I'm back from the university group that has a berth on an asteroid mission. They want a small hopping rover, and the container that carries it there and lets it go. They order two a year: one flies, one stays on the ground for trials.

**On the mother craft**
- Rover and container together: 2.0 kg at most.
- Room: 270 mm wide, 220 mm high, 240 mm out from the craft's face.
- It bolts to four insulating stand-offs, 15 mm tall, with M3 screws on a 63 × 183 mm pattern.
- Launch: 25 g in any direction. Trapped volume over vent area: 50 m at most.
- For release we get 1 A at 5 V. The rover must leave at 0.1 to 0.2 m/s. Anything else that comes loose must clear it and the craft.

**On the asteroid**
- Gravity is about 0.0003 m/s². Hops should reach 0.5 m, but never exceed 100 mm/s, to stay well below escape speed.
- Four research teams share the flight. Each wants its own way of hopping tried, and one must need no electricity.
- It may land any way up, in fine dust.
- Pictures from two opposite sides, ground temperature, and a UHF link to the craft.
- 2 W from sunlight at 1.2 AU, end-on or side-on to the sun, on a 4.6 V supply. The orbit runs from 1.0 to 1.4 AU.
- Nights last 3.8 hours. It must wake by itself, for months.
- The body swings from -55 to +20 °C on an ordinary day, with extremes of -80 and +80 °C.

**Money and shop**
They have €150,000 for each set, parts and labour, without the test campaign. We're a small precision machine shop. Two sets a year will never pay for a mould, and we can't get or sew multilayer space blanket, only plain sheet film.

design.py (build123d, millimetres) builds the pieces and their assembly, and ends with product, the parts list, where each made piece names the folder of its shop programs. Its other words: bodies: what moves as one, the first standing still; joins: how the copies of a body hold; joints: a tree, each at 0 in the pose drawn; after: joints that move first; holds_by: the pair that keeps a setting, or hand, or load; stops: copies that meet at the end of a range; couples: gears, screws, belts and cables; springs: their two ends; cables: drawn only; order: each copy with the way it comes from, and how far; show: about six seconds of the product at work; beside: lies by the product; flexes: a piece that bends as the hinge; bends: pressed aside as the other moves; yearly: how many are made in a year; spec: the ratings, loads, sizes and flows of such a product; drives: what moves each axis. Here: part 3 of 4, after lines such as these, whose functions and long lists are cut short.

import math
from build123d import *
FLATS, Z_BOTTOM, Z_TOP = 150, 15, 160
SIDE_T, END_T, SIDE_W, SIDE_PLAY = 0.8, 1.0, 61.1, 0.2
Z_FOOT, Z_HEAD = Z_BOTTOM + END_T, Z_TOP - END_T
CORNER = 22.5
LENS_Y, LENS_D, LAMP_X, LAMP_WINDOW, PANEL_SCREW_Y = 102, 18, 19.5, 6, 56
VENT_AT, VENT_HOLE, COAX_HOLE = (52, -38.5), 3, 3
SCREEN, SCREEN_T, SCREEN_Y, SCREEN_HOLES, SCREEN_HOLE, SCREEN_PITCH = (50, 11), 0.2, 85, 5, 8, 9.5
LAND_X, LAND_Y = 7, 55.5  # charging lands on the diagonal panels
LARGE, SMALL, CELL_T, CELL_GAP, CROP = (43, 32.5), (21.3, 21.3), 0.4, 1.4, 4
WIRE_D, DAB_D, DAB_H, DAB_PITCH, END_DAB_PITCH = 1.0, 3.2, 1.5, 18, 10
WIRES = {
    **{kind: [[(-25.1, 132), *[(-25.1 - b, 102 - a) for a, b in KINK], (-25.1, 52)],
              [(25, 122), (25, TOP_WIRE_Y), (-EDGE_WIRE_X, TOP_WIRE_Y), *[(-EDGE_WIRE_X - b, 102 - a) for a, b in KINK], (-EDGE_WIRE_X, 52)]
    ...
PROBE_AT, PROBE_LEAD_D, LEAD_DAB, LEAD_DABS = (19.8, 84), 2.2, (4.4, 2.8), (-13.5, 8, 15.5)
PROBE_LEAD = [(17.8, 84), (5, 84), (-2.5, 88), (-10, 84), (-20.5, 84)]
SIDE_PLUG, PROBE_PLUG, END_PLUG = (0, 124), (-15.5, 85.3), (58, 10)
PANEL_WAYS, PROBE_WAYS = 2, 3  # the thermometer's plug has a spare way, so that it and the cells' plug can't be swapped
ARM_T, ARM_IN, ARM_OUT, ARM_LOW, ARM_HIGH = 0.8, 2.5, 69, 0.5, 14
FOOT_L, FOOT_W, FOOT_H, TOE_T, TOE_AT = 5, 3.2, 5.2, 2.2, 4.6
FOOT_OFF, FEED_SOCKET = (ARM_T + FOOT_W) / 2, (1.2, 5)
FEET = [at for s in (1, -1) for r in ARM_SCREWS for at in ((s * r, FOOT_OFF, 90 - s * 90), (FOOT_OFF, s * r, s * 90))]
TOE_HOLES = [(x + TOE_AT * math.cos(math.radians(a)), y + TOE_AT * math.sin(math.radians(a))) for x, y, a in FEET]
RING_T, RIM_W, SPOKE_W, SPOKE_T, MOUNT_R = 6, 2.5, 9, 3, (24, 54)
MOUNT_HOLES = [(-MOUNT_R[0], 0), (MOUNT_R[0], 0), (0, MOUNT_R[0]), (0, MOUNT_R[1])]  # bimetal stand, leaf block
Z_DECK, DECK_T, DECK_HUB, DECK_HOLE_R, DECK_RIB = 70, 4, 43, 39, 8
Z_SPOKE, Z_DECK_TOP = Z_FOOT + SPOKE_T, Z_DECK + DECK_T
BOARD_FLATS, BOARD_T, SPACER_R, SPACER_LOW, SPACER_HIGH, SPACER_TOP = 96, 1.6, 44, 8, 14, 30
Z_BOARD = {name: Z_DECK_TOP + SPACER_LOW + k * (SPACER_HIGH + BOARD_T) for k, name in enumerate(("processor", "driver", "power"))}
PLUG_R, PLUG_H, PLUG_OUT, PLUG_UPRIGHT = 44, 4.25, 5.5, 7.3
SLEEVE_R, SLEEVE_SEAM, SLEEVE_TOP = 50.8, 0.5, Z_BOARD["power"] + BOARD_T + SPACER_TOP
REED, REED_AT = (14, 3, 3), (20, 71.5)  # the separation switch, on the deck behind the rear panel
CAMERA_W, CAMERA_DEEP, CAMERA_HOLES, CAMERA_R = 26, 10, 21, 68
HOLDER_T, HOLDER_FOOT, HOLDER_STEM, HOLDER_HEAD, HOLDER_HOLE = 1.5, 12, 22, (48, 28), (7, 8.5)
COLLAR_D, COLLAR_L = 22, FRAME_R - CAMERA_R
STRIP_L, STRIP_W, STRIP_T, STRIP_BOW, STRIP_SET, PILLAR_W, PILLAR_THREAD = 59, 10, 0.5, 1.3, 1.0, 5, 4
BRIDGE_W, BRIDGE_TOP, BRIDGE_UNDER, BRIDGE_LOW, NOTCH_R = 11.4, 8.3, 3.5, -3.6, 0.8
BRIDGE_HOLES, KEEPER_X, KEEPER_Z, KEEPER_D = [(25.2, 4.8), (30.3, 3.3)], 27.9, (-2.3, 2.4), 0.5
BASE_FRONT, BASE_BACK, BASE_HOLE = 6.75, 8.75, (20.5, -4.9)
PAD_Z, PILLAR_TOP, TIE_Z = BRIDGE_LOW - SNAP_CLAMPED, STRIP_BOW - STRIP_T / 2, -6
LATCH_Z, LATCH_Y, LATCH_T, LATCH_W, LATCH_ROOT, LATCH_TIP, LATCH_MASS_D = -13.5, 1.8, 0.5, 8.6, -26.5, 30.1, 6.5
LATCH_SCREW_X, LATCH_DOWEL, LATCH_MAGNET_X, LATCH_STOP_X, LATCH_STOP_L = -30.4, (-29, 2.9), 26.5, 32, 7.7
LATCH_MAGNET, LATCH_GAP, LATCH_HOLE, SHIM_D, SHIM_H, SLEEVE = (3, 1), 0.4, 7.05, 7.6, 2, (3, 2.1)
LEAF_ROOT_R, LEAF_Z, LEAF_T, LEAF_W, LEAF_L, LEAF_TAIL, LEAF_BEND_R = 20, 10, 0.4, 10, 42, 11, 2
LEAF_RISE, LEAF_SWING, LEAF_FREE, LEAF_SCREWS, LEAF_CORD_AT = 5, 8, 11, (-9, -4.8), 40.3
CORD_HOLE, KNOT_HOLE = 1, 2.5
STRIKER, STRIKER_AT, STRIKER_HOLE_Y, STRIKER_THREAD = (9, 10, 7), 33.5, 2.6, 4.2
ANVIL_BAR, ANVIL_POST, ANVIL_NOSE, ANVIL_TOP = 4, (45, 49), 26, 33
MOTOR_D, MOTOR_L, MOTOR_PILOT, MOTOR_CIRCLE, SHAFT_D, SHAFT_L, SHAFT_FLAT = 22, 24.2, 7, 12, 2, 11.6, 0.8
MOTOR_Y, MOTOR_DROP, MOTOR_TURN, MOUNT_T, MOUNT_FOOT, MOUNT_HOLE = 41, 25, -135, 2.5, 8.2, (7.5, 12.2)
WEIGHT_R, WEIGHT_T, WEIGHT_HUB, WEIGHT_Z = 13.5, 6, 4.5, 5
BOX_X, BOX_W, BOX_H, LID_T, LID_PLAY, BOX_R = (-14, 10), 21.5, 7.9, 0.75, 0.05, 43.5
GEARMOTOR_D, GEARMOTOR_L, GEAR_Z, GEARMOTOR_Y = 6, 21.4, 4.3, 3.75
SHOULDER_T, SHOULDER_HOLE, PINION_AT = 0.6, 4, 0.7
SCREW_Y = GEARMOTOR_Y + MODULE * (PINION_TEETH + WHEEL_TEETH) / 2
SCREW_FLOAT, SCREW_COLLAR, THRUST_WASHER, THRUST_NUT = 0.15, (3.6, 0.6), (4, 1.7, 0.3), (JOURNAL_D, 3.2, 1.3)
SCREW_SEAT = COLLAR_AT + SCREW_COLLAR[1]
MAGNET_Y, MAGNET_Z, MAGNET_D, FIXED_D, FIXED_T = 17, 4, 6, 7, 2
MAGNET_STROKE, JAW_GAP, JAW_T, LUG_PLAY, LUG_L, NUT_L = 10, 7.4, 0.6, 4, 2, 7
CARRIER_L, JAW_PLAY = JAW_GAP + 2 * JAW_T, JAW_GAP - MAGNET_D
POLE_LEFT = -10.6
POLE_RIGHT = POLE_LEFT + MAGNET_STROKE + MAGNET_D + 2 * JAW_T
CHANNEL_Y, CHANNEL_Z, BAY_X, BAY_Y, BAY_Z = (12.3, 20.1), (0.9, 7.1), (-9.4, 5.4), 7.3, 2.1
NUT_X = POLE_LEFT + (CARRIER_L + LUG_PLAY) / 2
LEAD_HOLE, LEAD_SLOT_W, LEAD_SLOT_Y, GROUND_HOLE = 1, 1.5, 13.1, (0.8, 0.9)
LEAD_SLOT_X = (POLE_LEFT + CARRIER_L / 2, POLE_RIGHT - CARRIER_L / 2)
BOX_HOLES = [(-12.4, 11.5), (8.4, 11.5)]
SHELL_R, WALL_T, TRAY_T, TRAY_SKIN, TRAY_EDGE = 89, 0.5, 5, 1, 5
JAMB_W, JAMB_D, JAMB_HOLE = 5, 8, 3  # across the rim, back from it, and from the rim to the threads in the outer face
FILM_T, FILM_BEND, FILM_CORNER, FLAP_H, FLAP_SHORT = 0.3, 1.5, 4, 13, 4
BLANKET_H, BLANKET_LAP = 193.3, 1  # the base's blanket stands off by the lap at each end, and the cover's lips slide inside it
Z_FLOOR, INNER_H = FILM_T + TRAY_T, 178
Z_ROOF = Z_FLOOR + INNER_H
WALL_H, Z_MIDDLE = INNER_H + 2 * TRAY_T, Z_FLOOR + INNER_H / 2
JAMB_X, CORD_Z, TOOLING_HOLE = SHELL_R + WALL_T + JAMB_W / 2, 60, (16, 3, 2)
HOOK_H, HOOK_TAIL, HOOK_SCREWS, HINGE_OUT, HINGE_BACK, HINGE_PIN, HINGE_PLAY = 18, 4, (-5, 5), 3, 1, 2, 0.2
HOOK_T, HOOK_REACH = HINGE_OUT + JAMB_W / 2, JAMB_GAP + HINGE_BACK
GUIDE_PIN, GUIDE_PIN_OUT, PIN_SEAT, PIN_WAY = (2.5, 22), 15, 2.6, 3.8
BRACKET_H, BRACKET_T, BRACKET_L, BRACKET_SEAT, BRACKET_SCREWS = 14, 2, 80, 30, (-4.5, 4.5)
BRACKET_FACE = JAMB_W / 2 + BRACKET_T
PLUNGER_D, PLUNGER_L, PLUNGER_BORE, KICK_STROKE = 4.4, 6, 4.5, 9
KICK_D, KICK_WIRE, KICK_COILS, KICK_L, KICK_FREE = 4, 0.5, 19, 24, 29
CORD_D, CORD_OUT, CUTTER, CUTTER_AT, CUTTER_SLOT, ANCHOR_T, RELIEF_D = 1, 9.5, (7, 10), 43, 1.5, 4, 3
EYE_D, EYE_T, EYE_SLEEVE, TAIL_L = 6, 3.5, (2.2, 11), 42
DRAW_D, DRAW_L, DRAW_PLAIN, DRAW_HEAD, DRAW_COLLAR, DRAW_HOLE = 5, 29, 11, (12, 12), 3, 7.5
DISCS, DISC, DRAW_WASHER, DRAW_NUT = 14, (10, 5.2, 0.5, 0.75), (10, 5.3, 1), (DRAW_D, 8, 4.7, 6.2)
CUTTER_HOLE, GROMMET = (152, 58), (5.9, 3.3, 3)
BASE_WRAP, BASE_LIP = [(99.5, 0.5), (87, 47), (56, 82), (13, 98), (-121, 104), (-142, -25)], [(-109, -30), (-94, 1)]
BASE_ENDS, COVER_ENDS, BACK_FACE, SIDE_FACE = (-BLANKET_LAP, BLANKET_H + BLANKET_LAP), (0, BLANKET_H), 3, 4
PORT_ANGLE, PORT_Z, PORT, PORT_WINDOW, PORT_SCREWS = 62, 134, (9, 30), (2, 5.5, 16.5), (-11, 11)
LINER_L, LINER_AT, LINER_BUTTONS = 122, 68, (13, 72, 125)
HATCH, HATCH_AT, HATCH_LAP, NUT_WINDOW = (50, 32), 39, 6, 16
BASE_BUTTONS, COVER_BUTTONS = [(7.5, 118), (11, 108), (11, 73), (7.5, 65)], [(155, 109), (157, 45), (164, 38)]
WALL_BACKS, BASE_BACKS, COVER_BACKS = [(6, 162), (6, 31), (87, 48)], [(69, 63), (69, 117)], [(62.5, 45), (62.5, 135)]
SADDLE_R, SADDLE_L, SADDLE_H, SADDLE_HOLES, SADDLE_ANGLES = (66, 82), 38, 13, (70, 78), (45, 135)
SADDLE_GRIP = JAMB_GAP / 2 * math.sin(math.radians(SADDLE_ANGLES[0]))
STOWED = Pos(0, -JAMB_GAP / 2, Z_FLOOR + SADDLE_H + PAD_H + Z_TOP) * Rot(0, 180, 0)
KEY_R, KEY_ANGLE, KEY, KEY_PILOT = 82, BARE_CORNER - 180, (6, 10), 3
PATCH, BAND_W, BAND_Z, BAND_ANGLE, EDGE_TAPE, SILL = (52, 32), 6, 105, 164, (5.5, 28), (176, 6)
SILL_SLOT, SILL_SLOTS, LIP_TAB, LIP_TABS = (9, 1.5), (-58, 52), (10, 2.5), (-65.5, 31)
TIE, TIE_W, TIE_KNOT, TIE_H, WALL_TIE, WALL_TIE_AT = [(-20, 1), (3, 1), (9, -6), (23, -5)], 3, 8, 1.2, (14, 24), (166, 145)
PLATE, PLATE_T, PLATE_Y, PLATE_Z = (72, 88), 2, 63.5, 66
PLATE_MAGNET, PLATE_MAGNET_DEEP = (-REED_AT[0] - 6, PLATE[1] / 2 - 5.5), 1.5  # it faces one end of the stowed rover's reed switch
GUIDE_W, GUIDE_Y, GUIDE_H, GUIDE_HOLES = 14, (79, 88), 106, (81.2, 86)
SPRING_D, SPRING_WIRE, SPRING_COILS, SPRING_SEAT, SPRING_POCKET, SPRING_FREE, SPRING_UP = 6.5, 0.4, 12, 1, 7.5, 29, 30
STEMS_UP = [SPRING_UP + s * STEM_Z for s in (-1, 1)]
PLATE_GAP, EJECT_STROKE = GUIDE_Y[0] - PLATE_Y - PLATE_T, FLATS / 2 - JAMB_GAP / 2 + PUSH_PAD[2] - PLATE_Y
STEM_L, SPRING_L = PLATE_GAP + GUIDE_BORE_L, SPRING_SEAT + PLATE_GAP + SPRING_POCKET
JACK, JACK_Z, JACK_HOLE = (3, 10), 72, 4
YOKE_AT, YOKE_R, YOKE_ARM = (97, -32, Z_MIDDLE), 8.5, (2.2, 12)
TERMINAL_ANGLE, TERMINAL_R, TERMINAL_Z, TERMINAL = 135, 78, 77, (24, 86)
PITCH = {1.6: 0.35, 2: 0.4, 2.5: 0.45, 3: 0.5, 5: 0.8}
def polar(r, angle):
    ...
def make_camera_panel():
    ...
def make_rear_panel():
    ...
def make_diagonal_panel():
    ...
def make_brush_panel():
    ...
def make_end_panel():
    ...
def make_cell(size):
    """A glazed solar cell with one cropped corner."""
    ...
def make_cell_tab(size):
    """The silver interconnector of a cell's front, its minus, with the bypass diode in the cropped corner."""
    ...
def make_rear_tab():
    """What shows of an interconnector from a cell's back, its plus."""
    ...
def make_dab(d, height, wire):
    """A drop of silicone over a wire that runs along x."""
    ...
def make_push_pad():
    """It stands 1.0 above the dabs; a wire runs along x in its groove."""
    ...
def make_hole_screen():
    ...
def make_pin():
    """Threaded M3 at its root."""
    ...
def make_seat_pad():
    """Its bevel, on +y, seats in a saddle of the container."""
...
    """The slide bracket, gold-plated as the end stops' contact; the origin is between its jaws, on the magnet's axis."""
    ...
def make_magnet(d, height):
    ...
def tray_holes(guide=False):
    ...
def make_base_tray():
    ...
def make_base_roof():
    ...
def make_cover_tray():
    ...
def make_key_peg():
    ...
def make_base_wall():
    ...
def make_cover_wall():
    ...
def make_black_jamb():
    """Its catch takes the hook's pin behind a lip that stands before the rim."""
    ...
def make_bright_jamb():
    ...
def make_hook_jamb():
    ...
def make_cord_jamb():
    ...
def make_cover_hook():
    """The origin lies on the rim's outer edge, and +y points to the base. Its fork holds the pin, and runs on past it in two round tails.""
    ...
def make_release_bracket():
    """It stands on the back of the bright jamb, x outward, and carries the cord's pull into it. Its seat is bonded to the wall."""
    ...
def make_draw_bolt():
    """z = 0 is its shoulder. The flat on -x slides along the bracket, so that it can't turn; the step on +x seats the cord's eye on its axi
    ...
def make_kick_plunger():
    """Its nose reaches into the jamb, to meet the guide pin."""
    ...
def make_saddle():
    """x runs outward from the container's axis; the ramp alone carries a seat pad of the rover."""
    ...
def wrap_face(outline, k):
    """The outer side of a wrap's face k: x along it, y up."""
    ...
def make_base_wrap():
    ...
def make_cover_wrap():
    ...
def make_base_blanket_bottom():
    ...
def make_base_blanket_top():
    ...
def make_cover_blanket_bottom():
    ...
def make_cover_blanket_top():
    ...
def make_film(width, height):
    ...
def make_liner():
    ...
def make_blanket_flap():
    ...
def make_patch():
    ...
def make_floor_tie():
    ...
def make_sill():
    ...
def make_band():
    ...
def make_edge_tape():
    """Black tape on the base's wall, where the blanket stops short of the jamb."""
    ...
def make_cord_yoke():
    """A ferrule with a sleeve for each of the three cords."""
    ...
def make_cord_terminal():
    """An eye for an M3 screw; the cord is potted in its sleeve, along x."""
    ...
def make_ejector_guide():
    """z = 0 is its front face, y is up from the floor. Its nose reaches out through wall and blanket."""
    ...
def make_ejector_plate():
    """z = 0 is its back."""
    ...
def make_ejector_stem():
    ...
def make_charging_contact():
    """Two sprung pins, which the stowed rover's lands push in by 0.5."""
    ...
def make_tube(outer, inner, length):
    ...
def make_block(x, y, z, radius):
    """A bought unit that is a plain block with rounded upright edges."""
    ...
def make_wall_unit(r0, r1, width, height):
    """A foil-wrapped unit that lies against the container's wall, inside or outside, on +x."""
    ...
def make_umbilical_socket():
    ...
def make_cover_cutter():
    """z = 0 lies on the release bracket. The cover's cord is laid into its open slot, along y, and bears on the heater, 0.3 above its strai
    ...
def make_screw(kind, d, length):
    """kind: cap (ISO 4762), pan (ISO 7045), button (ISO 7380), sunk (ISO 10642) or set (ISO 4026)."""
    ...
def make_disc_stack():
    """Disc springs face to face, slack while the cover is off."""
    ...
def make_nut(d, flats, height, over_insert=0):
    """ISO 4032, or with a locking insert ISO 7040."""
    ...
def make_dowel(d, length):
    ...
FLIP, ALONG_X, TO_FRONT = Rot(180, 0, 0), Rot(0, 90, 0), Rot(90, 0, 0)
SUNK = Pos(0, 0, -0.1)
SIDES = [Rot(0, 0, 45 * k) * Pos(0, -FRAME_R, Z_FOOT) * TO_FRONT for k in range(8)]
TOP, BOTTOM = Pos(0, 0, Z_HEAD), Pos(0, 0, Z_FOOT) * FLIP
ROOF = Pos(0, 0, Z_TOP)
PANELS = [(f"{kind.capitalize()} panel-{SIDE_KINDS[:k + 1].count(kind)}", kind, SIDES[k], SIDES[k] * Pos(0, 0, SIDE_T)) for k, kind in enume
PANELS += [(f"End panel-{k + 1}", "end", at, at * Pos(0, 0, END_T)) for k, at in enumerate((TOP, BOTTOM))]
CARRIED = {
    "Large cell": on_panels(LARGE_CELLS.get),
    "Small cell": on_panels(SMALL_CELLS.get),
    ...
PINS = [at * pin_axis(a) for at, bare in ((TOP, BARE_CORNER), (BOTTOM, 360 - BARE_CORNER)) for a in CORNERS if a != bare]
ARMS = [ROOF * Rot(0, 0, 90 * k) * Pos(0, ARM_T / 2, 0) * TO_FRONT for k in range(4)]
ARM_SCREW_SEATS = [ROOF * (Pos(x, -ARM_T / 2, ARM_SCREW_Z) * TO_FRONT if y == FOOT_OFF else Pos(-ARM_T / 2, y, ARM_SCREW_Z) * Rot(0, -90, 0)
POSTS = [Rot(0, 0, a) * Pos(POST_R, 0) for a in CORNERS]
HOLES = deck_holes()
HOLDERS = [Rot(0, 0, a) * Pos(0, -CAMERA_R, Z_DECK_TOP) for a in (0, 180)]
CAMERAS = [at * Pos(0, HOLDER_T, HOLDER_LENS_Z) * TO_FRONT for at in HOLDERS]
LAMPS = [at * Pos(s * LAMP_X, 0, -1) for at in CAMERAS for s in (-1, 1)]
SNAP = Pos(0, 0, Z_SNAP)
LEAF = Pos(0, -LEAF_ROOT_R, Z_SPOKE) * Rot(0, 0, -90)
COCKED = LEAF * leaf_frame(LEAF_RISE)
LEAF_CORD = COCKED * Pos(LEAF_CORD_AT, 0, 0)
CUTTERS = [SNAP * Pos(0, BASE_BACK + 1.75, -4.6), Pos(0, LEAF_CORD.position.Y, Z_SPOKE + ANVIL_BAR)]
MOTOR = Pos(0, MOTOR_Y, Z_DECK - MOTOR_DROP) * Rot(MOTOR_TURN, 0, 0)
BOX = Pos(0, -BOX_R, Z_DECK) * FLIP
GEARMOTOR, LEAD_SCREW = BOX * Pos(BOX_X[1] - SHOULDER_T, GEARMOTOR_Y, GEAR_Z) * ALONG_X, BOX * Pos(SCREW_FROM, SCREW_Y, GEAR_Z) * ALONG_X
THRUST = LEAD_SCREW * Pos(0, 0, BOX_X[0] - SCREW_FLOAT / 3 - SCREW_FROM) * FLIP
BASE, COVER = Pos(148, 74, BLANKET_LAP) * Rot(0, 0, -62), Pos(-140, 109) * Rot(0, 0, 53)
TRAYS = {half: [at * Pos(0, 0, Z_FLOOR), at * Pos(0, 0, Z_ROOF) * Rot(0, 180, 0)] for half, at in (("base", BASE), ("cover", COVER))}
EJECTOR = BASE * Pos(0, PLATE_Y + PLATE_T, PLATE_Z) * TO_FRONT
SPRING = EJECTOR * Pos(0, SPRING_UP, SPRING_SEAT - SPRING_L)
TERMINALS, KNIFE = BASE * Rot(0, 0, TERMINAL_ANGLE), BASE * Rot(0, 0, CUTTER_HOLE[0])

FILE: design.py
BLANKET_SIDE = BASE * Location(wrap_face(BASE_WRAP, SIDE_FACE))
LINER = BLANKET_SIDE * Pos(LINER_AT, BLANKET_H / 2, -2 * FILM_T)
YOKE = COVER * Pos(YOKE_AT) * Rot(0, 0, -90) * TO_FRONT
UMBILICAL = BASE * Rot(0, 0, PORT_ANGLE) * Pos(0, 0, PORT_Z)
RELEASE = BASE * Pos(-JAMB_X, JAMB_D, Z_MIDDLE) * Rot(0, 180, 0)
PLUNGER, ANCHOR = RELEASE * Rot(-90, 0, 0), RELEASE * Pos(CORD_OUT, BRACKET_L, 0) * Rot(-90, 0, 0)
COVER_CUTTER, DRAW_BOLT = RELEASE * Pos(BRACKET_FACE, CUTTER_AT, 0) * ALONG_X, ANCHOR * Pos(0, 0, -ANCHOR_T)
# The cord's eyes: two on the cover's jamb, turned toward the yoke, and the tail's, which hangs free while the cover is off
BRANCH_ANGLE = math.degrees(math.atan2(JAMB_HOLE - YOKE_AT[1], CORD_Z))
EYES = [COVER * Pos(JAMB_X + JAMB_W / 2, JAMB_HOLE, Z_MIDDLE + s * CORD_Z) * ALONG_X * Rot(0, 0, 90 - s * (90 + BRANCH_ANGLE)) for s in (1, -1)]
EYES += [YOKE * Pos(TAIL_L, 0, -EYE_T / 2) * Rot(0, 0, 180)]
PATCHES = [BASE * Pos(-5, 32, Z_FLOOR), COVER * Pos(3, 24, Z_FLOOR)]
PADS = [Rot(0, 0, a) * Pos(50, 0) for a in (45, 90, 135)]


def jamb_at(half, side):
    return half * Pos(side * JAMB_X, JAMB_D / 2, Z_MIDDLE) * Rot(0, 0, 90 - side * 90)


def on_wall(half, r, spots, inward=False):
    return [half * Rot(0, 0, angle) * Pos(r, 0, z) * Rot(0, -90 if inward else 90, 0) for angle, z in spots]


HOOK = jamb_at(COVER, -1) * Pos(JAMB_W / 2, JAMB_D / 2, 0)
JAMB_SCREWS = [half * Pos(side * (JAMB_X + JAMB_W / 2), TRAY_EDGE / 2, Z_MIDDLE + s * (WALL_H - TRAY_T) / 2) * Rot(0, side * 90, 0)
               for half in (BASE, COVER) for side in (-1, 1) for s in (-1, 1)]
BUTTONS = [LINER * Pos(20, z - BLANKET_H / 2) * FLIP for z in LINER_BUTTONS]

BUTTONS += on_wall(BASE, SHELL_R + WALL_T + FILM_T, BASE_BUTTONS) + on_wall(COVER, SHELL_R + WALL_T, COVER_BUTTONS)
BACKS = [TRAYS[half][0] * Pos(polar(*spot)) for half, spots in (("base", BASE_BACKS), ("cover", COVER_BACKS)) for spot in spots] + on_wall(COVER, SHELL_R, WALL_BACKS, True)


def on_base(x, y, z):
    """On the bimetal base, looking forward."""
    return SNAP * Pos(x, y, z) * TO_FRONT


def placed(places, piece):
    return [at * piece for at in places]


def carried(name, piece):
    return [at * piece for _, at in CARRIED[name]]


if __name__ == "__main__":
    saddle, patch, tie, sill = make_saddle(), make_patch(), make_floor_tie(), make_sill()
    assembly = Compound(children=[
        *placed((TOP, BOTTOM), make_end_ring()),  # End ring
        Pos(0, 0, Z_DECK) * make_deck(),  # Deck-1
        *placed([at * Pos(0, 0, Z_FOOT + RING_T) for at in POSTS], make_lower_post()),  # Lower post
        *placed([at * Pos(0, 0, Z_DECK_TOP) for at in POSTS], make_upper_post()),  # Upper post
        *placed([end * at * SUNK for end in (TOP, BOTTOM) for at in POSTS], make_screw("sunk", 2.5, 12)),  # Post screw
        SIDES[0] * make_camera_panel(),  # Camera panel-1
        SIDES[4] * make_rear_panel(),  # Rear panel-1
        *placed(SIDES[1::2], make_diagonal_panel()),  # Diagonal panel
        *placed(SIDES[2::4], make_brush_panel()),  # Brush panel
        *placed((TOP, BOTTOM), make_end_panel()),  # End panel
        *placed([at * Pos(0, PANEL_SCREW_Y, SIDE_T) for at in SIDES[1::2]], make_screw("pan", 2, 5)),  # Side screw
        *placed([BOTTOM * Pos(x, y, END_T) for x, y in TOE_HOLES], make_screw("pan", 1.6, 3)),  # Bottom screw
        *carried("Large cell", make_cell(LARGE)),  # Large cell
        *carried("Small cell", make_cell(SMALL)),  # Small cell
        *carried("Large cell tab", make_cell_tab(LARGE)),  # Large cell tab
        *carried("Small cell tab", make_cell_tab(SMALL)),  # Small cell tab
        *carried("Rear tab", make_rear_tab()),  # Rear tab
        *carried("Wire dab", make_dab(DAB_D, DAB_H, WIRE_D)),  # Wire dab
        *carried("Lead dab", make_dab(*LEAD_DAB, PROBE_LEAD_D)),  # Lead dab
        *carried("Push pad", make_push_pad()),  # Push pad
        *carried("Seat pad", make_seat_pad()),  # Seat pad
        *carried("Vent filter", make_vent()),  # Vent filter
        *carried("Vent screen", make_block(*SCREEN, SCREEN_T, 2)),  # Vent screen
        *carried("Hole screen", make_hole_screen()),  # Hole screen
        *carried("Lamp window", make_lamp_window()),  # Lamp window
        *carried("Thermometer", make_thermometer()),  # Thermometer
        *carried("Left brush rail", make_left_brush_rail()),  # Left brush rail
        *carried("Right brush rail", make_right_brush_rail()),  # Right brush rail
        *carried("Bristle tuft", make_tuft()),  # Bristle tuft
        *placed(PINS, make_pin()),  # Guard pin
        *placed(ARMS, make_antenna_arm()),  # Antenna arm
        *placed([ROOF * Pos(x, y) * Rot(0, 0, a) for x, y, a in FEET], make_antenna_foot()),  # Antenna foot
        *placed([ROOF * Pos(x, y, TOE_T) for x, y in TOE_HOLES], make_screw("cap", 1.6, 6)),  # Foot screw
        *placed(ARM_SCREW_SEATS, make_screw("cap", 1.6, 4)),  # Arm screw
        ROOF * make_antenna_feed(),  # Antenna feed-1
        TOP * FLIP * make_tube(COAX_HOLE - 0.05, 1.3, SPOKE_T),  # Coax grommet-1

        Pos(0, 0, Z_BOARD["processor"]) * make_processor_board(),  # Processor board-1
        Pos(0, 0, Z_BOARD["driver"]) * make_driver_board(),  # Driver board-1
        Pos(0, 0, Z_BOARD["power"]) * make_power_board(),  # Power board-1
        *placed([Pos(x, y, Z_DECK_TOP) for x, y in HOLES["spacers"]], make_spacer(SPACER_LOW, 4)),  # Short spacer
        *placed([Pos(x, y, Z_BOARD[b] + BOARD_T) for b in ("processor", "driver") for x, y in HOLES["spacers"]], make_spacer(SPACER_HIGH, 6)),  # Long spacer
        *placed([Pos(x, y, Z_BOARD["power"] + BOARD_T) for x, y in HOLES["spacers"]], make_spacer(SPACER_TOP, 6)),  # Top spacer
        *placed([Pos(x, y, SLEEVE_TOP + FILM_T) for x, y in HOLES["spacers"]], make_tube(6, 2.7, 0.5)),  # Hood washer
        *placed([Pos(x, y, SLEEVE_TOP + FILM_T + 0.5) for x, y in HOLES["spacers"]], make_screw("cap", 2.5, 5)),  # Board screw
        *carried("Panel plug", make_panel_plug(PANEL_WAYS)),  # Panel plug
        *carried("Probe plug", make_panel_plug(PROBE_WAYS)),  # Probe plug
        *carried("Two-way plug", make_plug(2)),  # Two-way plug
        *carried("Three-way plug", make_plug(3)),  # Three-way plug
        *carried("Four-way plug", make_plug(4)),  # Four-way plug
        *carried("Five-way plug", make_plug(5)),  # Five-way plug
        *carried("Twelve-way plug", make_plug(12)),  # Twelve-way plug
        *carried("Coax plug", make_coax_plug()),  # Coax plug
        *carried("Storage capacitor", make_capacitor()),  # Storage capacitor
        make_stack_sleeve(),  # Stack sleeve-1
        Pos(0, 0, Z_DECK_TOP) * make_stack_disc(),  # Stack disc-1
        Pos(0, 0, SLEEVE_TOP) * make_stack_lid(),  # Stack lid-1
        Pos(*REED_AT, Z_DECK_TOP) * make_block(*REED, 0.5),  # Separation switch-1
        *placed(HOLDERS, make_camera_holder()),  # Camera holder
        *placed([Pos(x, y, Z_DECK_TOP + HOLDER_T) for x, y in HOLES["cameras"]], make_screw("cap", 2, 5)),  # Holder screw
        *placed(CAMERAS, make_camera()),  # Camera
        *placed([at * Pos(x, y, HOLDER_T) for at in CAMERAS for x, y in camera_holes()], make_screw("cap", 2, 5)),  # Camera screw
        *placed([at * Pos(0, 0, HOLDER_T) for at in CAMERAS], make_tube(COLLAR_D, LENS_D, COLLAR_L)),  # Lens collar
        *placed(LAMPS, make_lamp()),  # Lamp
        *placed(CUTTERS, make_cutter()),  # Cord cutter

        Pos(0, 0, Z_SPOKE) * make_bimetal_stand(),  # Bimetal stand-1
        *placed([BOTTOM * Pos(hole) * SUNK for hole in MOUNT_HOLES[:2]], make_screw("sunk", 2, 5)),  # Stand screw
        SNAP * make_bimetal_base(),  # Bimetal base-1
        *placed([on_base(s * BASE_HOLE[0], BASE_FRONT, BASE_HOLE[1]) for s in (-1, 1)], make_screw("button", 3, 5)),  # Base screw
        SNAP * make_snap_strip(),  # Snap strip-1
        SNAP * make_bridge(),  # Bridge-1
        *placed([SNAP * Pos(s * KEEPER_X, 0) for s in (-1, 1)], make_keeper()),  # Keeper wire
        *placed([SNAP * Pos(0, 0, PILLAR_TOP + STRIP_T), on_base(LATCH_STOP_X, BASE_FRONT - LATCH_STOP_L, LATCH_Z)], make_tube(5, 2.2, 0.3)),  # Washer
        SNAP * Pos(0, 0, PILLAR_TOP + STRIP_T + 0.3) * make_screw("pan", 2, 4),  # Strip screw-1
        on_base(0, LATCH_Y, LATCH_Z) * make_latch_strip(),  # Latch strip-1
        on_base(LATCH_SCREW_X, LATCH_Y - LATCH_T, LATCH_Z) * make_screw("cap", 2.5, 6),  # Latch screw-1
        *placed([on_base(x, LATCH_Y - LATCH_T + 4, z) for x, z in latch_dowels()], make_dowel(1, 4)),  # Latch dowel
        on_base(LATCH_MAGNET_X, LATCH_Y, LATCH_Z) * make_latch_mass(),  # Latch mass-1
        on_base(LATCH_MAGNET_X, LATCH_Y - LATCH_T, LATCH_Z) * make_screw("cap", 1.6, 3),  # Mass screw-1
        on_base(LATCH_MAGNET_X, BASE_FRONT, LATCH_Z) * make_latch_shim(),  # Latch shim-1
        on_base(LATCH_MAGNET_X, BASE_FRONT - SHIM_H + LATCH_GAP + LATCH_MAGNET[1], LATCH_Z) * make_magnet(*LATCH_MAGNET),  # Latch magnet-1
        on_base(LATCH_STOP_X, BASE_FRONT, LATCH_Z) * make_stop_sleeve(),  # Stop sleeve-1
        on_base(LATCH_STOP_X, BASE_FRONT - LATCH_STOP_L - 0.3, LATCH_Z) * make_screw("cap", 2, 10),  # Stop screw-1
        *placed([BOX * Pos(x, MAGNET_Y, MAGNET_Z) * ALONG_X for x in (POLE_LEFT - FIXED_T, POLE_RIGHT)] + [EJECTOR * Pos(*PLATE_MAGNET, PLATE_MAGNET_DEEP - FIXED_T)], make_magnet(FIXED_D, FIXED_T)),  # Fixed magnet

        LEAF * make_leaf_block(),  # Leaf block-1
        *placed([BOTTOM * Pos(hole) * SUNK for hole in MOUNT_HOLES[2:]], make_screw("sunk", 2, 6)),  # Block screw
        LEAF * leaf_frame(0) * make_leaf(),  # Leaf-1
        LEAF * Pos(0, 0, LEAF_Z + LEAF_T) * make_leaf_clamp(),  # Leaf clamp-1
        *placed([LEAF * Pos(x, 0, LEAF_Z + LEAF_T + 1.5) for x in LEAF_SCREWS], make_screw("cap", 2, 6)),  # Clamp screw
        COCKED * Pos(STRIKER_AT, 0, LEAF_T) * make_striker(),  # Striker-1
        *placed([COCKED * Pos(STRIKER_AT, s * STRIKER_HOLE_Y) * FLIP for s in (-1, 1)], make_screw("cap", 1.6, 4)),  # Striker screw

        Pos(0, MOTOR_Y, Z_DECK) * make_motor_mount(),  # Motor mount-1
        *placed([Pos(x, y, Z_DECK_TOP) for x, y in HOLES["motor"]], make_screw("cap", 2, 6)),  # Mount screw
        MOTOR * make_motor(),  # Eccentric motor-1
        MOTOR * make_motor_shaft(),  # Eccentric motor shaft-1
        *placed([MOTOR * Pos(x, y, MOUNT_T) for x, y in motor_holes()], make_screw("pan", 2, 5)),  # Motor screw
        MOTOR * Pos(0, 0, WEIGHT_Z) * make_eccentric_weight(),  # Eccentric weight-1
        MOTOR * Pos(0, -SHAFT_FLAT - 3, WEIGHT_Z + WEIGHT_T / 2) * TO_FRONT * make_screw("set", 2, 3),  # Set screw-1

        BOX * make_magnet_housing(),  # Magnet housing-1
        BOX * make_magnet_lid(),  # Magnet lid-1
        *placed([BOX * Pos(x, y, BOX_H + LID_T) for x, y in BOX_HOLES], make_screw("cap", 1.6, 12)),  # Housing screw
        GEARMOTOR * make_gearmotor(),  # Gearmotor-1
        GEARMOTOR * make_gearmotor_shaft(),  # Gearmotor shaft-1
        GEARMOTOR * Pos(0, 0, PINION_AT) * make_pinion(),  # Pinion-1
        LEAD_SCREW * make_lead_screw(),  # Lead screw-1
        LEAD_SCREW * Pos(0, 0, SCREW_SEAT) * make_screw_wheel(),  # Screw wheel-1
        THRUST * make_tube(*THRUST_WASHER),  # Thrust washer-1
        THRUST * Pos(0, 0, THRUST_WASHER[2] + SCREW_FLOAT / 3) * make_nut(*THRUST_NUT),  # Thrust nut-1
        BOX * Pos(NUT_X, SCREW_Y, GEAR_Z) * make_nut_block(),  # Nut block-1
        BOX * Pos(POLE_LEFT + CARRIER_L / 2, MAGNET_Y, MAGNET_Z) * make_magnet_carrier(),  # Magnet carrier-1
        BOX * Pos(POLE_LEFT + JAW_T, MAGNET_Y, MAGNET_Z) * ALONG_X * make_magnet(MAGNET_D, MAGNET_D),  # Moving magnet-1

        TRAYS["base"][0] * make_base_tray(),  # Base tray-1
        TRAYS["base"][1] * make_base_roof(),  # Base roof-1
        *placed(TRAYS["cover"], make_cover_tray()),  # Cover tray
        TRAYS["cover"][1] * Pos(polar(KEY_R, KEY_ANGLE)) * make_key_peg(),  # Key peg-1
        BASE * Pos(0, 0, FILM_T) * make_base_wall(),  # Base wall-1
        COVER * Pos(0, 0, FILM_T) * make_cover_wall(),  # Cover wall-1
        jamb_at(BASE, -1) * make_bright_jamb(),  # Bright jamb-1
        jamb_at(BASE, 1) * make_black_jamb(),  # Black jamb-1
        jamb_at(COVER, -1) * make_hook_jamb(),  # Hook jamb-1
        jamb_at(COVER, 1) * make_cord_jamb(),  # Cord jamb-1
        *placed(JAMB_SCREWS, make_screw("pan", 2, 10)),  # Jamb screw
        *placed([at * Rot(0, 0, a) for at in TRAYS["base"] for a in SADDLE_ANGLES], saddle),  # Base saddle
        *placed([at * Rot(0, 0, a) for at in TRAYS["cover"] for a in SADDLE_ANGLES], saddle),  # Cover saddle
        *placed([at * Pos(x, y, -TRAY_T) * FLIP * SUNK for at in TRAYS["base"] + TRAYS["cover"] for x, y in tray_holes()], make_screw("sunk", 2, 10)),  # Saddle screw
        *placed([half * Pos(0, 0, Z_ROOF + TRAY_T) * at for half in (BASE, COVER) for at in PADS], make_block(25, 10, BLANKET_H - FILM_T - Z_ROOF - TRAY_T, 1)),  # Blanket pad
        *placed([BASE * Pos(0, 0, z) * at for z in (FILM_T - BLANKET_LAP, BLANKET_H - FILM_T) for at in PADS], make_block(25, 10, BLANKET_LAP, 1)),  # Blanket shim
        BASE * Rot(0, 0, EDGE_TAPE[0] + EDGE_TAPE[1] / 2 - 90) * Pos(0, 0, FILM_T) * make_edge_tape(),  # Edge tape-1
        BASE * make_base_wrap(),  # Base wrap-1
        BASE * Pos(0, 0, BASE_ENDS[0]) * make_base_blanket_bottom(),  # Base blanket bottom-1
        BASE * Pos(0, 0, BASE_ENDS[1]) * make_base_blanket_top(),  # Base blanket top-1
        COVER * make_cover_wrap(),  # Cover wrap-1
        COVER * make_cover_blanket_bottom(),  # Cover blanket bottom-1
        COVER * Pos(0, 0, BLANKET_H) * make_cover_blanket_top(),  # Cover blanket top-1
        LINER * make_liner(),  # Liner-1
        BLANKET_SIDE * Pos(HATCH_AT, Z_MIDDLE) * make_blanket_flap(),  # Blanket flap-1
        *placed(BUTTONS, make_block(4.8, 4.8, 2, 2.3)),  # Blanket button
        *placed(BACKS, make_tube(5, 1.5, 0.5)),  # Fastener back
        BASE * Pos(0, SILL[1] / 2, Z_FLOOR) * sill,  # Base sill-1
        COVER * Pos(0, SILL[1] / 2, Z_FLOOR) * sill,  # Cover sill-1
        *placed([COVER * Pos(x, -LIP_TAB[1] / 2 - 0.2, FILM_T) for x in LIP_TABS], make_film(*LIP_TAB)),  # Lip tab
        PATCHES[0] * patch,  # Foil patch-1
        PATCHES[1] * patch,  # Tape patch-1
        PATCHES[0] * Pos(0, 0, FILM_T) * tie,  # Base tie-1
        PATCHES[1] * Pos(0, 0, FILM_T) * tie,  # Cover tie-1
        BASE * Rot(0, 0, WALL_TIE_AT[0]) * Pos(0, 0, WALL_TIE_AT[1]) * make_wall_unit(SHELL_R - TIE_H, SHELL_R + 1, *WALL_TIE),  # Wall tie-1
        COVER * Pos(0, 0, BAND_Z) * make_band(),  # Cover band-1
        HOOK * make_cover_hook(),  # Cover hook-1
        *placed([HOOK * Pos(HOOK_T, -JAMB_HOLE, z) * ALONG_X for z in HOOK_SCREWS], make_screw("pan", 2.5, 10)),  # Hook screw
        HOOK * Pos(HINGE_OUT, HOOK_REACH, -HOOK_H / 2) * make_dowel(HINGE_PIN, HOOK_H),  # Hook pin-1
        COVER * Pos(JAMB_X, GUIDE_PIN[1] - GUIDE_PIN_OUT, Z_MIDDLE) * TO_FRONT * make_dowel(*GUIDE_PIN),  # Guide pin-1
        YOKE * make_cord_yoke(),  # Cord yoke-1
        *placed(EYES, make_cord_terminal()),  # Cord terminal
        *placed([at * Pos(0, 0, EYE_T) for at in EYES[:2]], make_screw("button", 3, 8)),  # Terminal screw
        RELEASE * make_release_bracket(),  # Release bracket-1
        *placed([RELEASE * Pos(BRACKET_FACE, JAMB_HOLE - JAMB_D, z) * ALONG_X for z in BRACKET_SCREWS], make_screw("pan", 2, 6)),  # Bracket screw
        PLUNGER * make_kick_plunger(),  # Kick plunger-1
        PLUNGER * Pos(0, 0, PLUNGER_L) * make_tube(KICK_D, KICK_D - 2 * KICK_WIRE, KICK_L),  # Kick spring-1
        COVER_CUTTER * make_cover_cutter(),  # Cover cutter-1
        *placed([COVER_CUTTER * Pos(x, 0, CUTTER[0]) for x in BRACKET_SCREWS], make_screw("cap", 2, 12)),  # Cutter screw
        DRAW_BOLT * make_draw_bolt(),  # Draw bolt-1
        DRAW_BOLT * Pos(EYE_T / 2, 0, -DRAW_HOLE) * ALONG_X * make_screw("button", 3, 6),  # Tail screw-1
        ANCHOR * make_disc_stack(),  # Disc stack-1
        ANCHOR * Pos(0, 0, DISCS * DISC[3]) * make_tube(*DRAW_WASHER),  # Tension washer-1
        ANCHOR * Pos(0, 0, DISCS * DISC[3] + DRAW_WASHER[2]) * make_nut(*DRAW_NUT),  # Tension nut-1
        BASE * Pos(0, GUIDE_Y[0], Z_FLOOR) * TO_FRONT * make_ejector_guide(),  # Ejector guide-1
        *placed([BASE * Pos(0, y, FILM_T) * FLIP * SUNK for y in GUIDE_HOLES], make_screw("sunk", 2, 10)),  # Guide screw
        BASE * Pos(0, PLATE_Y + PLATE_T + EJECT_STROKE + JACK[1], JACK_Z) * Rot(-90, 0, 0) * make_screw("set", *JACK),  # Jack screw-1
        EJECTOR * make_ejector_plate(),  # Ejector plate-1
        *placed([EJECTOR * Pos(0, up) for up in STEMS_UP], make_ejector_stem()),  # Ejector stem
        *placed([EJECTOR * Pos(0, up, PLATE_T) * SUNK for up in STEMS_UP], make_screw("sunk", 2, 6)),  # Plate screw
        SPRING * make_tube(SPRING_D, SPRING_D - 2 * SPRING_WIRE, SPRING_L),  # Ejector spring-1
        UMBILICAL * make_umbilical_socket(),  # Umbilical socket-1
        *placed(on_wall(BASE, SHELL_R, [(PORT_ANGLE, PORT_Z + z) for z in PORT_SCREWS], True), make_screw("pan", 2, 5)),  # Socket screw
        TERMINALS * Pos(0, 0, TERMINAL_Z) * make_wall_unit(TERMINAL_R, SHELL_R + 1, *TERMINAL),  # Terminal box-1
        TERMINALS * Pos(TERMINAL_R, SADDLE_GRIP, (STOWED * SIDES[3] * Pos(0, LAND_Y)).position.Z) * Rot(0, 0, -90) * TO_FRONT * make_charging_contact(),  # Charging contact-1
        KNIFE * Pos(SHELL_R - 1, 0, CUTTER_HOLE[1]) * ALONG_X * make_tube(*GROMMET),  # Harness grommet-1
    ])


# ---------------------------------------------------------------- product
def at(place, *point):
    """A point of a placed frame, in the product's coordinates."""
    return (place * Pos(*point)).position if point else place.position

def way(place, *direction):
    return at(place, *direction) - at(place)


def beside(side, along, r, z):
    """A point off one side of the octagon."""
    return at(Rot(0, 0, 45 * side), along, -r, z)


def lead(d, finish, points, last="frame", bends=0):
    """A cable along straights through the points, with bends of three diameters' radius between them. Its end and its last bends ride on the last body."""
    points = [Vector(p) for p in points]
    ways = [(b - a).normalized() for a, b in zip(points, points[1:])]
    through = [["frame", points[0], ways[0]]]
    for p, a, b in zip(points[1:], ways, ways[1:]):
        back = 3.05 * d * math.tan(math.radians(a.get_angle(b)) / 2)
        through += [["frame", p - a * back, a], ["frame", p + b * back, b]]
    through.append([last, points[-1], ways[-1]])
    for row in through[-1 - 2 * bends:]:
        row[0] = last
    return {"d": d, "finish": finish, "through": through}


def mouth(board, reference, r=PLUG_R + PLUG_OUT, shift=0):
    """On the line along which a board's lead leaves its plug."""
    return at(socket(board, reference), shift, PLUG_R - r, PLUG_H / 2)


def drop(board, reference, r, z, shift=0):
    """Out of a plug, and up or down to z."""
    turn = mouth(board, reference, r, shift)
    return [mouth(board, reference, shift=shift), turn, (turn.X, turn.Y, z)]


def harness():
    white, blue, red, black, foil = "white plastic", "#2850b0 plastic", "#c0281e plastic", "black plastic", "aluminium"
    tips = [at(place, 0, 0, PLUG_UPRIGHT) for _, place in CARRIED["Panel plug"] + CARRIED["Probe plug"]]
    tail, z_gear, z_magnet, z_reed = at(MOTOR, 5, 0, -MOTOR_L - 1.5), Z_DECK - GEAR_Z, Z_DECK - MAGNET_Z, Z_DECK_TOP + REED[2] / 2
    y_gear, y_magnet = -BOX_R - GEARMOTOR_Y, -BOX_R - MAGNET_Y
    z_launch, z_leaf, y_leaf = at(CUTTERS[0]).Z + 1.5, at(CUTTERS[1]).Z + 1.5, at(CUTTERS[1]).Y
    ground, z_over = at(BOX, LEAD_SLOT_X[0], LEAD_SLOT_Y, CHANNEL_Z[1] - 0.05), SLEEVE_TOP + 4.5
    cables = [lead(WIRE_D, white, [at(face, x, y, WIRE_D / 2 + 0.03) for x, y in wire]) for _, kind, _, face in PANELS for wire in WIRES[kind]]
    cables += [lead(PROBE_LEAD_D, white, [at(PANELS[0][3], x, y, PROBE_LEAD_D / 2 + 0.05) for x, y in PROBE_LEAD])]
    # Each side panel's lead has a loop, so that the panel lifts off 40 mm and can be unplugged
    loop = lambda k: [beside(k, -18, 55, 127), beside(k, -18, 55, tips[k].Z), beside(k, 0, 55, tips[k].Z), tips[k]]
    cables += [lead(1.4, red, drop("power", f"J{k + 1}", 55, 127) + loop(k)) for k in range(8) if k % 4]
    for k, ref in ((0, "J1"), (4, "J5")):  # these come round the corner, and over their cameras
        corner, turn = 55 * math.tan(math.radians(CORNER)), mouth("power", ref, 55)
        over = [beside(k, along, 55, z) for along, z in ((corner, turn.Z), (corner, z_over), (0, z_over), (0, tips[k].Z))]
        cables += [lead(1.4, red, [mouth("power", ref), turn, *over, tips[k]])]
    cables += [lead(1.4, red, drop("power", ref, END_PLUG[0], tip.Z)) for ref, tip in (("J9", tips[8]), ("J10", tips[9]))]
    for d, finish, (a, ref_a), (b, ref_b) in ((1.6, red, ("power", "J11"), ("driver", "J1")), (1.6, red, ("power", "J12"), ("processor", "J1")),
                                              (1.6, blue, ("processor", "J2"), ("driver", "J2"))):
        cables += [lead(d, finish, drop(a, ref_a, 55, mouth(b, ref_b).Z) + [mouth(b, ref_b)])]
    for ref, camera in zip(("J3", "J4"), CAMERAS):
        cables += [lead(2, blue, drop("processor", ref, CAMERA_R - HOLDER_T - CAMERA_DEEP / 2, at(camera).Z - CAMERA_W / 2))]
    for ref, lamp in zip(("J5", "J6", "J7", "J8"), LAMPS):
        turn = at(lamp, 0, 0, -8.5)
        cables += [lead(1.2, white, [mouth("processor", ref), mouth("processor", ref, abs(turn.Y)), (turn.X, turn.Y, mouth("processor", ref).Z), turn, at(lamp, 0, 0, -4)])]
    cables += [
        # The coax lies in a loop over the hood, so that the top ring and the hood can be lifted aside
        lead(1.1, black, drop("processor", "J9", 56, z_over) + [(x, y, z_over) for x, y in ((-24, -24), (24, -24), (24, 24), (0, 24), (0, 0))] + [(0, 0, Z_TOP + FEED_SOCKET[1])]),
        # The thermometer's lead has its loop too
        lead(1.2, white, [mouth("driver", "J8"), mouth("driver", "J8", 54), beside(0, 14, 54, tips[10].Z), beside(0, 14, 54, 92), beside(0, PROBE_PLUG[0], 54, 92),
                          beside(0, PROBE_PLUG[0], 62, tips[10].Z), tips[10]]),
        lead(1.2, black, drop("power", "J13", 53.5, z_reed) + [(REED_AT[0], REED_AT[1] - 8, z_reed), (REED_AT[0], REED_AT[1] - REED[1] / 2, z_reed)]),
        lead(1.6, red, drop("driver", "J3", 55, tail.Z) + [(22, tail.Y, tail.Z), tail]),
        lead(1.2, red, drop("driver", "J4", 55, z_gear) + [(-25, y_gear, z_gear), at(GEARMOTOR, 0, 0, -GEARMOTOR_L)]),
        lead(0.8, blue, drop("driver", "J5", 55, z_magnet, 1.25) + [(-19, y_magnet, z_magnet), (POLE_LEFT - FIXED_T, y_magnet, z_magnet)]),
        lead(0.8, blue, drop("driver", "J5", 55, 56) + [(17, y_magnet, 56), (17, y_magnet, z_magnet), (POLE_RIGHT + FIXED_T, y_magnet, z_magnet)]),
        lead(0.8, black, drop("driver", "J5", 55, 58, -1.25) + [(sum(LEAD_SLOT_X) / 2, -42, 58), (ground.X, ground.Y, 58), ground], "carrier", 1),
        lead(1.2, red, drop("driver", "J6", 55, z_launch) + [(-2.5, 19, z_launch), (-2.5, BASE_BACK + 3.5, z_launch)]),
        lead(1.2, red, drop("driver", "J7", 55, z_leaf) + [(14, y_leaf, z_leaf), (4, y_leaf, z_leaf)]),
    ]
    # The launch wire over the bridge and the cord that cocks the leaf. For launch the wire is tied with the bridge pressed onto its pads.
    over, front, back = BRIDGE_TOP + 0.22, -BRIDGE_W / 2 - 1.5, BASE_BACK + 1.75
    cables += [lead(0.4, white, [at(SNAP, 0, y, z) for y, z in ((0.5, TIE_Z), (back, TIE_Z), (back, over), (front, over), (front, TIE_Z), (0, TIE_Z))]),
               lead(0.4, white, [at(CUTTERS[1], 0, 0, (KNOT_HOLE - ANVIL_BAR) / 2), at(LEAF_CORD, 0, 0, LEAF_T)], "striker")]
    # The cover's branched hold-down cord, of aramid, from the yoke to its three eyes
    cables += [lead(CORD_D, "#4a4a38 plastic", [at(YOKE, *polar(YOKE_ARM[1], a)), at(eye, EYE_SLEEVE[1], 0, EYE_T / 2)]) for a, eye in zip((120, 240, 0), EYES)]
    # The base's foil-wrapped harness keeps to the wall, clear of the stowed rover and the ejector
    ring = lambda r, angle, z: at(BASE * Rot(0, 0, angle), r, 0, z)
    z_round, z_hole, knife = PORT_Z - 18, CUTTER_HOLE[1], at(COVER_CUTTER, -BRACKET_H / 2, 0, CUTTER[0] / 2)
    cables += [
        lead(2.5, foil, [ring(SHELL_R + WALL_T, PORT_ANGLE, PORT_Z), ring(81.8, PORT_ANGLE, PORT_Z), ring(81.8, PORT_ANGLE, z_round), *(ring(87, a, z_round) for a in (72, 88, 104, 118)),
                         at(TERMINALS, 84, -TERMINAL[0] / 2, z_round)]),
        lead(2, foil, [at(TERMINALS, 81, TERMINAL[0] / 2, z_hole), at(KNIFE, 82.5, 0, z_hole), at(KNIFE, 99, 0, z_hole), (knife.X, knife.Y, z_hole + BLANKET_LAP), knife]),
        # The earth strap, bonded to the wall at the bright jamb
        lead(1.5, foil, [ring(SHELL_R - 0.75, 179, 15), *(ring(87.8, a, z) for a, z in ((171, 21), (161, 22), (151, 18), (139, 18))), ring(87, 139, TERMINAL_Z - TERMINAL[1] / 2)]),
    ]
    return cables


def copies(name, first, last=None):
    """Copies first to last of a piece, or the first so many."""
    return [f"{name}-{k}" for k in (range(first, last + 1) if last else range(1, first + 1))]


def put(names, direction=None, travel=20):
    names = [names] if isinstance(names, str) else names
    return {"put": names, "from": direction, "travel": travel} if direction is not None else {"put": names}


def group(name, *steps):
    return {"group": name, "steps": list(steps)}


def riders(carrier, *pieces):
    """The copies of these pieces that a carrier carries."""
    return [f"{piece}-{k + 1}" for piece in pieces for k, (host, _) in enumerate(CARRIED[piece]) if host == carrier]


def panel_group(name, place):
    out = way(place, 0, 0, 1)
    rails = riders(name, "Left brush rail", "Right brush rail")
    steps = [put(name), put(riders(name, "Panel plug", "Probe plug", "Lamp window", "Vent screen", "Hole screen"), -out), put(riders(name, "Large cell", "Small cell"), out),
             put(riders(name, "Large cell tab", "Small cell tab", "Rear tab"), out),
             put(riders(name, "Push pad", "Seat pad", "Vent filter", "Thermometer") + rails, out), put(riders(name, "Wire dab", "Lead dab"), out)]
    for rail in rails:
        tufts = riders(rail, "Bristle tuft")
        steps.append(put(tufts, way(CARRIED["Bristle tuft"][int(tufts[0].split("-")[1]) - 1][1], 0, 0, 1), 10))
    return group(name.lower(), *steps)


def board_group(board):
    name = f"{board.capitalize()} board-1"
    return group(f"{board} board", put(name), put(riders(name, *CARRIED), PLUS_Z))


def half_steps(half, place, first):
    """One half of the container, from its floor to its blanket."""
    name, x, y = half.capitalize(), way(place, 1, 0, 0), way(place, 0, 1, 0)
    floor, roof = TRAY_NAMES[half]
    steps = [put(floor), put(copies(f"{name} saddle", 2), PLUS_Z), put(copies("Saddle screw", 8 * first + 1, 8 * first + 4), -PLUS_Z),
             put([f"{name} sill-1", *copies("Fastener back", 2 * first + 1, 2 * first + 2)], PLUS_Z, 10)]
    if half == "base":
        steps += [group("ejector", put("Ejector guide-1"), put(["Jack screw-1", *copies("Ejector stem", 2)], y, 40), put("Ejector spring-1", -y, 30),
                        group("plate", put("Ejector plate-1"), put("Fixed magnet-3", y)), put("@plate", -y), put(copies("Plate screw", 2), -y)),
                  put("@ejector", PLUS_Z), put(copies("Guide screw", 2), -PLUS_Z)]
    steps += [put(f"{name} wall-1", y, 110),
              group(f"{half} roof", put(roof), put(copies(f"{name} saddle", 3, 4) + ["Key peg-1"] * first, -PLUS_Z), put(copies("Saddle screw", 8 * first + 5, 8 * first + 8), PLUS_Z)),
              put(f"@{half} roof", PLUS_Z, 40)]
    for k, side in enumerate((-1, 1)):
        steps += [put(JAMBS[half][k], x * side), put(copies("Jamb screw", 4 * first + 2 * k + 1, 4 * first + 2 * k + 2), x * side)]
    steps += [put(copies("Blanket pad", 3 * first + 1, 3 * first + 3), PLUS_Z)]
    if half == "base":
        out = way(UMBILICAL, 1, 0, 0)
        steps += [put(copies("Blanket shim", 3), -PLUS_Z), put(copies("Blanket shim", 4, 6), PLUS_Z), put("Foil patch-1", PLUS_Z, 10), put("Base tie-1", PLUS_Z, 10),
                  put("Wall tie-1", x), put("Terminal box-1", way(TERMINALS, -1, 0, 0)), put("Charging contact-1", way(TERMINALS, -1, 0, 0)), put("Harness grommet-1", way(KNIFE, 1, 0, 0)),
                  group("release", put("Release bracket-1"), put("Kick spring-1", -y, 40), put("Kick plunger-1", -y), put("Draw bolt-1", -y, 35),
                        put("Disc stack-1", y, 30), put("Tension washer-1", y), put("Tension nut-1", y), put("Cover cutter-1", -x),
                        put(["Tail screw-1", *copies("Cutter screw", 2)], -x)),
                  put("@release", y), put(copies("Bracket screw", 2), -x), put("Edge tape-1", x), put(copies("Blanket button", 4, 7), x),
                  group("lined wrap", put("Base wrap-1"), put("Liner-1", way(LINER, 0, 0, -1)), put(copies("Blanket button", 3), way(LINER, 0, 0, -1))),
                  put("@lined wrap", y, 140), put("Blanket flap-1", way(LINER, 0, 0, 1)), put("Umbilical socket-1", out, 25), put(copies("Socket screw", 2), -out)]
    else:
        steps += [put("Tape patch-1", PLUS_Z, 10), put("Cover tie-1", PLUS_Z, 10), put(["Cover band-1", "Guide pin-1", "Fastener back-7"], -y, 100),
                  put(copies("Fastener back", 5, 6) + copies("Blanket button", 8, 10), -x),
                  group("hook", put("Cover hook-1"), put("Hook pin-1", PLUS_Z)), put("@hook", -x), put(copies("Hook screw", 2), -x),
                  put("Cover wrap-1", y, 110), put(["Cord yoke-1", *copies("Cord terminal", 3)], x), put(copies("Terminal screw", 2), x)]
    steps += [put(f"{name} blanket bottom-1", -PLUS_Z), put(f"{name} blanket top-1", PLUS_Z)]
    return steps + [put(copies("Lip tab", 2), PLUS_Z)] * first


def arm_steps(k):
    """An antenna arm gets its feet on the bench, where a driver reaches their screws."""
    along = way(ARMS[k], 1, 0, 0)
    own = [n + 1 for n, (x, y, _) in enumerate(FEET) if along.dot(Vector(x, y)) > ARM_IN]
    front = way(ARM_SCREW_SEATS[own[0] - 1], 0, 0, 1)
    return [group(f"antenna arm {k + 1}", put(f"Antenna arm-{k + 1}"), put([f"Antenna foot-{n}" for n in own], -front), put([f"Arm screw-{n}" for n in own], front)),
            put(f"@antenna arm {k + 1}", PLUS_Z)]


def assembly_order():
    x, y, z = PLUS_X, PLUS_Y, PLUS_Z
    cocked, shaft = way(COCKED, 0, 0, 1), way(MOTOR, 0, 0, 1)
    order = [
        put("End ring-2"), put("Bimetal stand-1", z), put(copies("Stand screw", 2), -z),
        group("bimetal hopper", put("Bimetal base-1"), put("Cord cutter-1", y), put(copies("Latch dowel", 2) + ["Latch shim-1"], -y), put("Latch magnet-1", y),
              group("latch", put("Latch strip-1"), put("Latch mass-1", y), put("Mass screw-1", -y)), put("@latch", -y), put("Latch screw-1", -y),
              put("Stop sleeve-1", -y), put("Washer-2", -y), put("Stop screw-1", -y),
              group("bridge", put("Bridge-1"), put("Snap strip-1", -y), {"put": copies("Keeper wire", 2), "in_place": "threaded"}),
              put("@bridge", z), put("Washer-1", z), put("Strip screw-1", z)),
        put("@bimetal hopper", z, 40), put(copies("Base screw", 2), -y),
        group("leaf hopper", put("Leaf block-1"), put("Cord cutter-2", x),
              group("leaf", put("Leaf-1"), put("Striker-1", cocked), put(copies("Striker screw", 2), -cocked)),
              put("@leaf", x), put("Leaf clamp-1", z), put(copies("Clamp screw", 2), z)),
        put("@leaf hopper", z, 40), put(copies("Block screw", 2), -z),
        put(copies("Lower post", 8), z), put(copies("Post screw", 9, 16), -z),
        group("deck", put("Deck-1"),
              group("magnet hopper", put("Magnet housing-1"), put(copies("Fixed magnet", 2), -z),
                    group("slider", put("Magnet carrier-1"), put("Nut block-1", y), put("Moving magnet-1", -y)), put("@slider", -z),
                    group("screw", put("Lead screw-1"), put("Screw wheel-1", x)), put("@screw", x, 30), put("Thrust washer-1", -x), put("Thrust nut-1", -x),
                    group("gearmotor", put(["Gearmotor-1", "Gearmotor shaft-1"]), put("Pinion-1", x)), put("@gearmotor", -x, 30), put("Magnet lid-1", -z)),
              put("@magnet hopper", -z), put(copies("Housing screw", 2), -z),
              group("eccentric hopper", put("Motor mount-1"), put(["Eccentric motor-1", "Eccentric motor shaft-1"], -shaft), put(copies("Motor screw", 3), shaft),
                    group("weight", put("Eccentric weight-1"), put("Set screw-1", way(MOTOR, 0, -1, 0))), put("@weight", shaft)),
              put("@eccentric hopper", -z), put(copies("Mount screw", 2), z)),
        put("@deck", z, 40), put([*copies("Upper post", 8), "Separation switch-1"], z),
        put(copies("Camera holder", 2), z, 70), put(copies("Holder screw", 4), z),
        put(["Camera-1", *copies("Lamp", 2)], y), put(copies("Camera screw", 4) + ["Lens collar-1"], -y),
        put(["Camera-2", *copies("Lamp", 3, 4)], -y), put(copies("Camera screw", 5, 8) + ["Lens collar-2"], y),
        # Each board's leads are plugged in as soon as it stands, while the frame is open and before the hood goes on
        put("Stack disc-1", z, 80), put(copies("Short spacer", 4), z), board_group("processor"), put("@processor board", z, 80),
        put(copies("Long spacer", 4), z), board_group("driver"), put("@driver board", z, 70),
        put(copies("Long spacer", 5, 8), z), board_group("power"), put("@power board", z, 50), put(copies("Top spacer", 4), z),
        group("hood", put("Stack sleeve-1"), put("Stack lid-1", z)), put("@hood", z, 80), put(copies("Hood washer", 4), z), put(copies("Board screw", 4), z),
        put("End ring-1", z), put(copies("Post screw", 8) + ["Coax grommet-1"], z),
    ]
    screwed = {"End panel-1": [put("Antenna feed-1", z), *(step for k in range(4) for step in arm_steps(k)), put(copies("Foot screw", 12), z)],
               "End panel-2": [put(copies("Bottom screw", 12), -z)],
               **{f"Diagonal panel-{k + 1}": [put(f"Side screw-{k + 1}", way(place, 0, 0, 1))] for k, place in enumerate(SIDES[1::2])}}
    for name, _, place, _ in PANELS[8:] + PANELS[:8]:  # the end panels are plugged in through the open sides
        order += [panel_group(name, place), put(f"@{name.lower()}", way(place, 0, 0, 1)), *screwed.get(name, [])]
    order += [put(f"Guard pin-{k + 1}", way(place, 0, 0, 1)) for k, place in enumerate(PINS)]
    return order + [group("base", *half_steps("base", BASE, 0)), put("@base", z, 210), group("cover", *half_steps("cover", COVER, 1)), put("@cover", z, 210)]


def all_joins():
    soldered = ("plug", "capacitor")
    joins = [[f"{piece}-{k + 1}", host, "solder" if piece.endswith(soldered) else "glue"] for piece in CARRIED for k, (host, _) in enumerate(CARRIED[piece])]
    # The side panels lie on beads of peelable silicone, which also seal their seams against dust; the beads are not drawn
    glued = [(name, ring) for name, kind, _, _ in PANELS if kind != "end" for ring in ("End ring-1", "End ring-2", "Deck-1")]
    glued += [(f"Lamp-{k + 1}", f"Camera holder-{k // 2 + 1}") for k in range(4)]
    glued += [(name, "Bimetal base-1") for name in ("Latch shim-1", "Cord cutter-1", *copies("Latch dowel", 2))]
    glued += [(name, "Magnet housing-1") for name in ("Gearmotor-1", *copies("Fixed magnet", 2))]
    glued += [("Antenna feed-1", "End panel-1"), ("Coax grommet-1", "End ring-1"), ("Cord cutter-2", "Leaf block-1"), ("Latch magnet-1", "Latch shim-1")]
    glued += [("Pinion-1", "Gearmotor shaft-1"), ("Separation switch-1", "Deck-1"), ("Fixed magnet-3", "Ejector plate-1"), ("Thrust nut-1", "Lead screw-1")]
    glued += [("Stack disc-1", "Deck-1"), ("Stack lid-1", "Stack sleeve-1"), ("Blanket flap-1", "Base wrap-1"), ("Base tie-1", "Foil patch-1"), ("Cover tie-1", "Tape patch-1")]
    glued += [(tab, "Cover blanket bottom-1") for tab in copies("Lip tab", 2)]
    for k, (half, (floor, roof)) in enumerate(TRAY_NAMES.items()):
        name, pads = half.capitalize(), copies("Blanket pad", 3 * k + 1, 3 * k + 3)
        glued += [(f"{name} wall-1", piece) for piece in (floor, roof, *JAMBS[half])] + [(pad, roof) for pad in pads]
        glued += [(f"{name} blanket {end}-1", f"{name} wrap-1") for end in ("bottom", "top")]
        glued += [(piece, floor) for piece in (f"{name} sill-1", *copies("Fastener back", 2 * k + 1, 2 * k + 2))]
    glued += [(pad, "Cover blanket top-1") for pad in copies("Blanket pad", 4, 6)] + [("Cover blanket bottom-1", "Cover tray-1")]
    glued += [(shim, host) for shim in copies("Blanket shim", 3) for host in ("Base tray-1", "Base blanket bottom-1")]
    glued += [(shim, host) for shim, pad in zip(copies("Blanket shim", 4, 6), copies("Blanket pad", 3)) for host in (pad, "Base blanket top-1")]
    glued += [(button, host) for host, first, last in (("Liner-1", 1, 3), ("Edge tape-1", 4, 7), ("Cover wall-1", 8, 10)) for button in copies("Blanket button", first, last)]
    glued += [(piece, "Cover wall-1") for piece in ("Cover band-1", *copies("Fastener back", 5, 7))]
    glued += [(piece, "Base wall-1") for piece in ("Release bracket-1", "Terminal box-1", "Harness grommet-1", "Edge tape-1", "Wall tie-1")]
    glued += [("Liner-1", "Base wrap-1"), ("Foil patch-1", "Base tray-1"), ("Tape patch-1", "Cover tray-1"), ("Guide pin-1", "Cord jamb-1"),
              ("Hook pin-1", "Cover hook-1"), ("Key peg-1", "Cover tray-2"), ("Charging contact-1", "Terminal box-1")]
    joins += [[a, b, "glue"] for a, b in glued] + [[arm, "Antenna feed-1", "solder"] for arm in copies("Antenna arm", 4)]
    return joins + [["Screw wheel-1", "Lead screw-1", "press"]]


def made(name, material, finish, folder=None, **more):
    return {name: {"folder": folder or name.lower().replace(" ", "_"), "material": material, "finish": finish, **more}}


def bought(name, what, finish=None, grams=None, **more):
    return {name: {"bought": what, **({"finish": finish} if finish else {}), **({"grams": grams} if grams else {}), **more}}


def thread(d, start, end, male=False, pitch=None):
    return {"male": male, "d": d, "pitch": pitch or PITCH[d], "from": start, "to": end}


PLUS_X, PLUS_Y, PLUS_Z = Vector(1, 0, 0), Vector(0, 1, 0), Vector(0, 0, 1)
ALLOY, SHEET, SPRING_STRIP, BRASS = "aluminium 6061-T6", "aluminium 5052-H32", "stainless spring steel 301", "brass C360"
YELLOW, AMBER, GOLD_ANODISE, GOLD_FILM, BLACK, CELL_BLUE = "#d6bb14 paint", "#c9ae1c plastic", "#c9ae1c paint", "#e4d21a plastic", "black paint", "#211f2b plastic"
ECCENTRIC_MOTOR = "coreless DC motor 22 x 24, 3000 rpm at 4.6 V, 8.7 ohm, 14.5 mNm/A, ball bearings, vacuum lubricated"
GEARMOTOR_UNIT = "planetary gear motor 6 x 21.4, 136:1, 3 V 40 mA, 200 rpm"
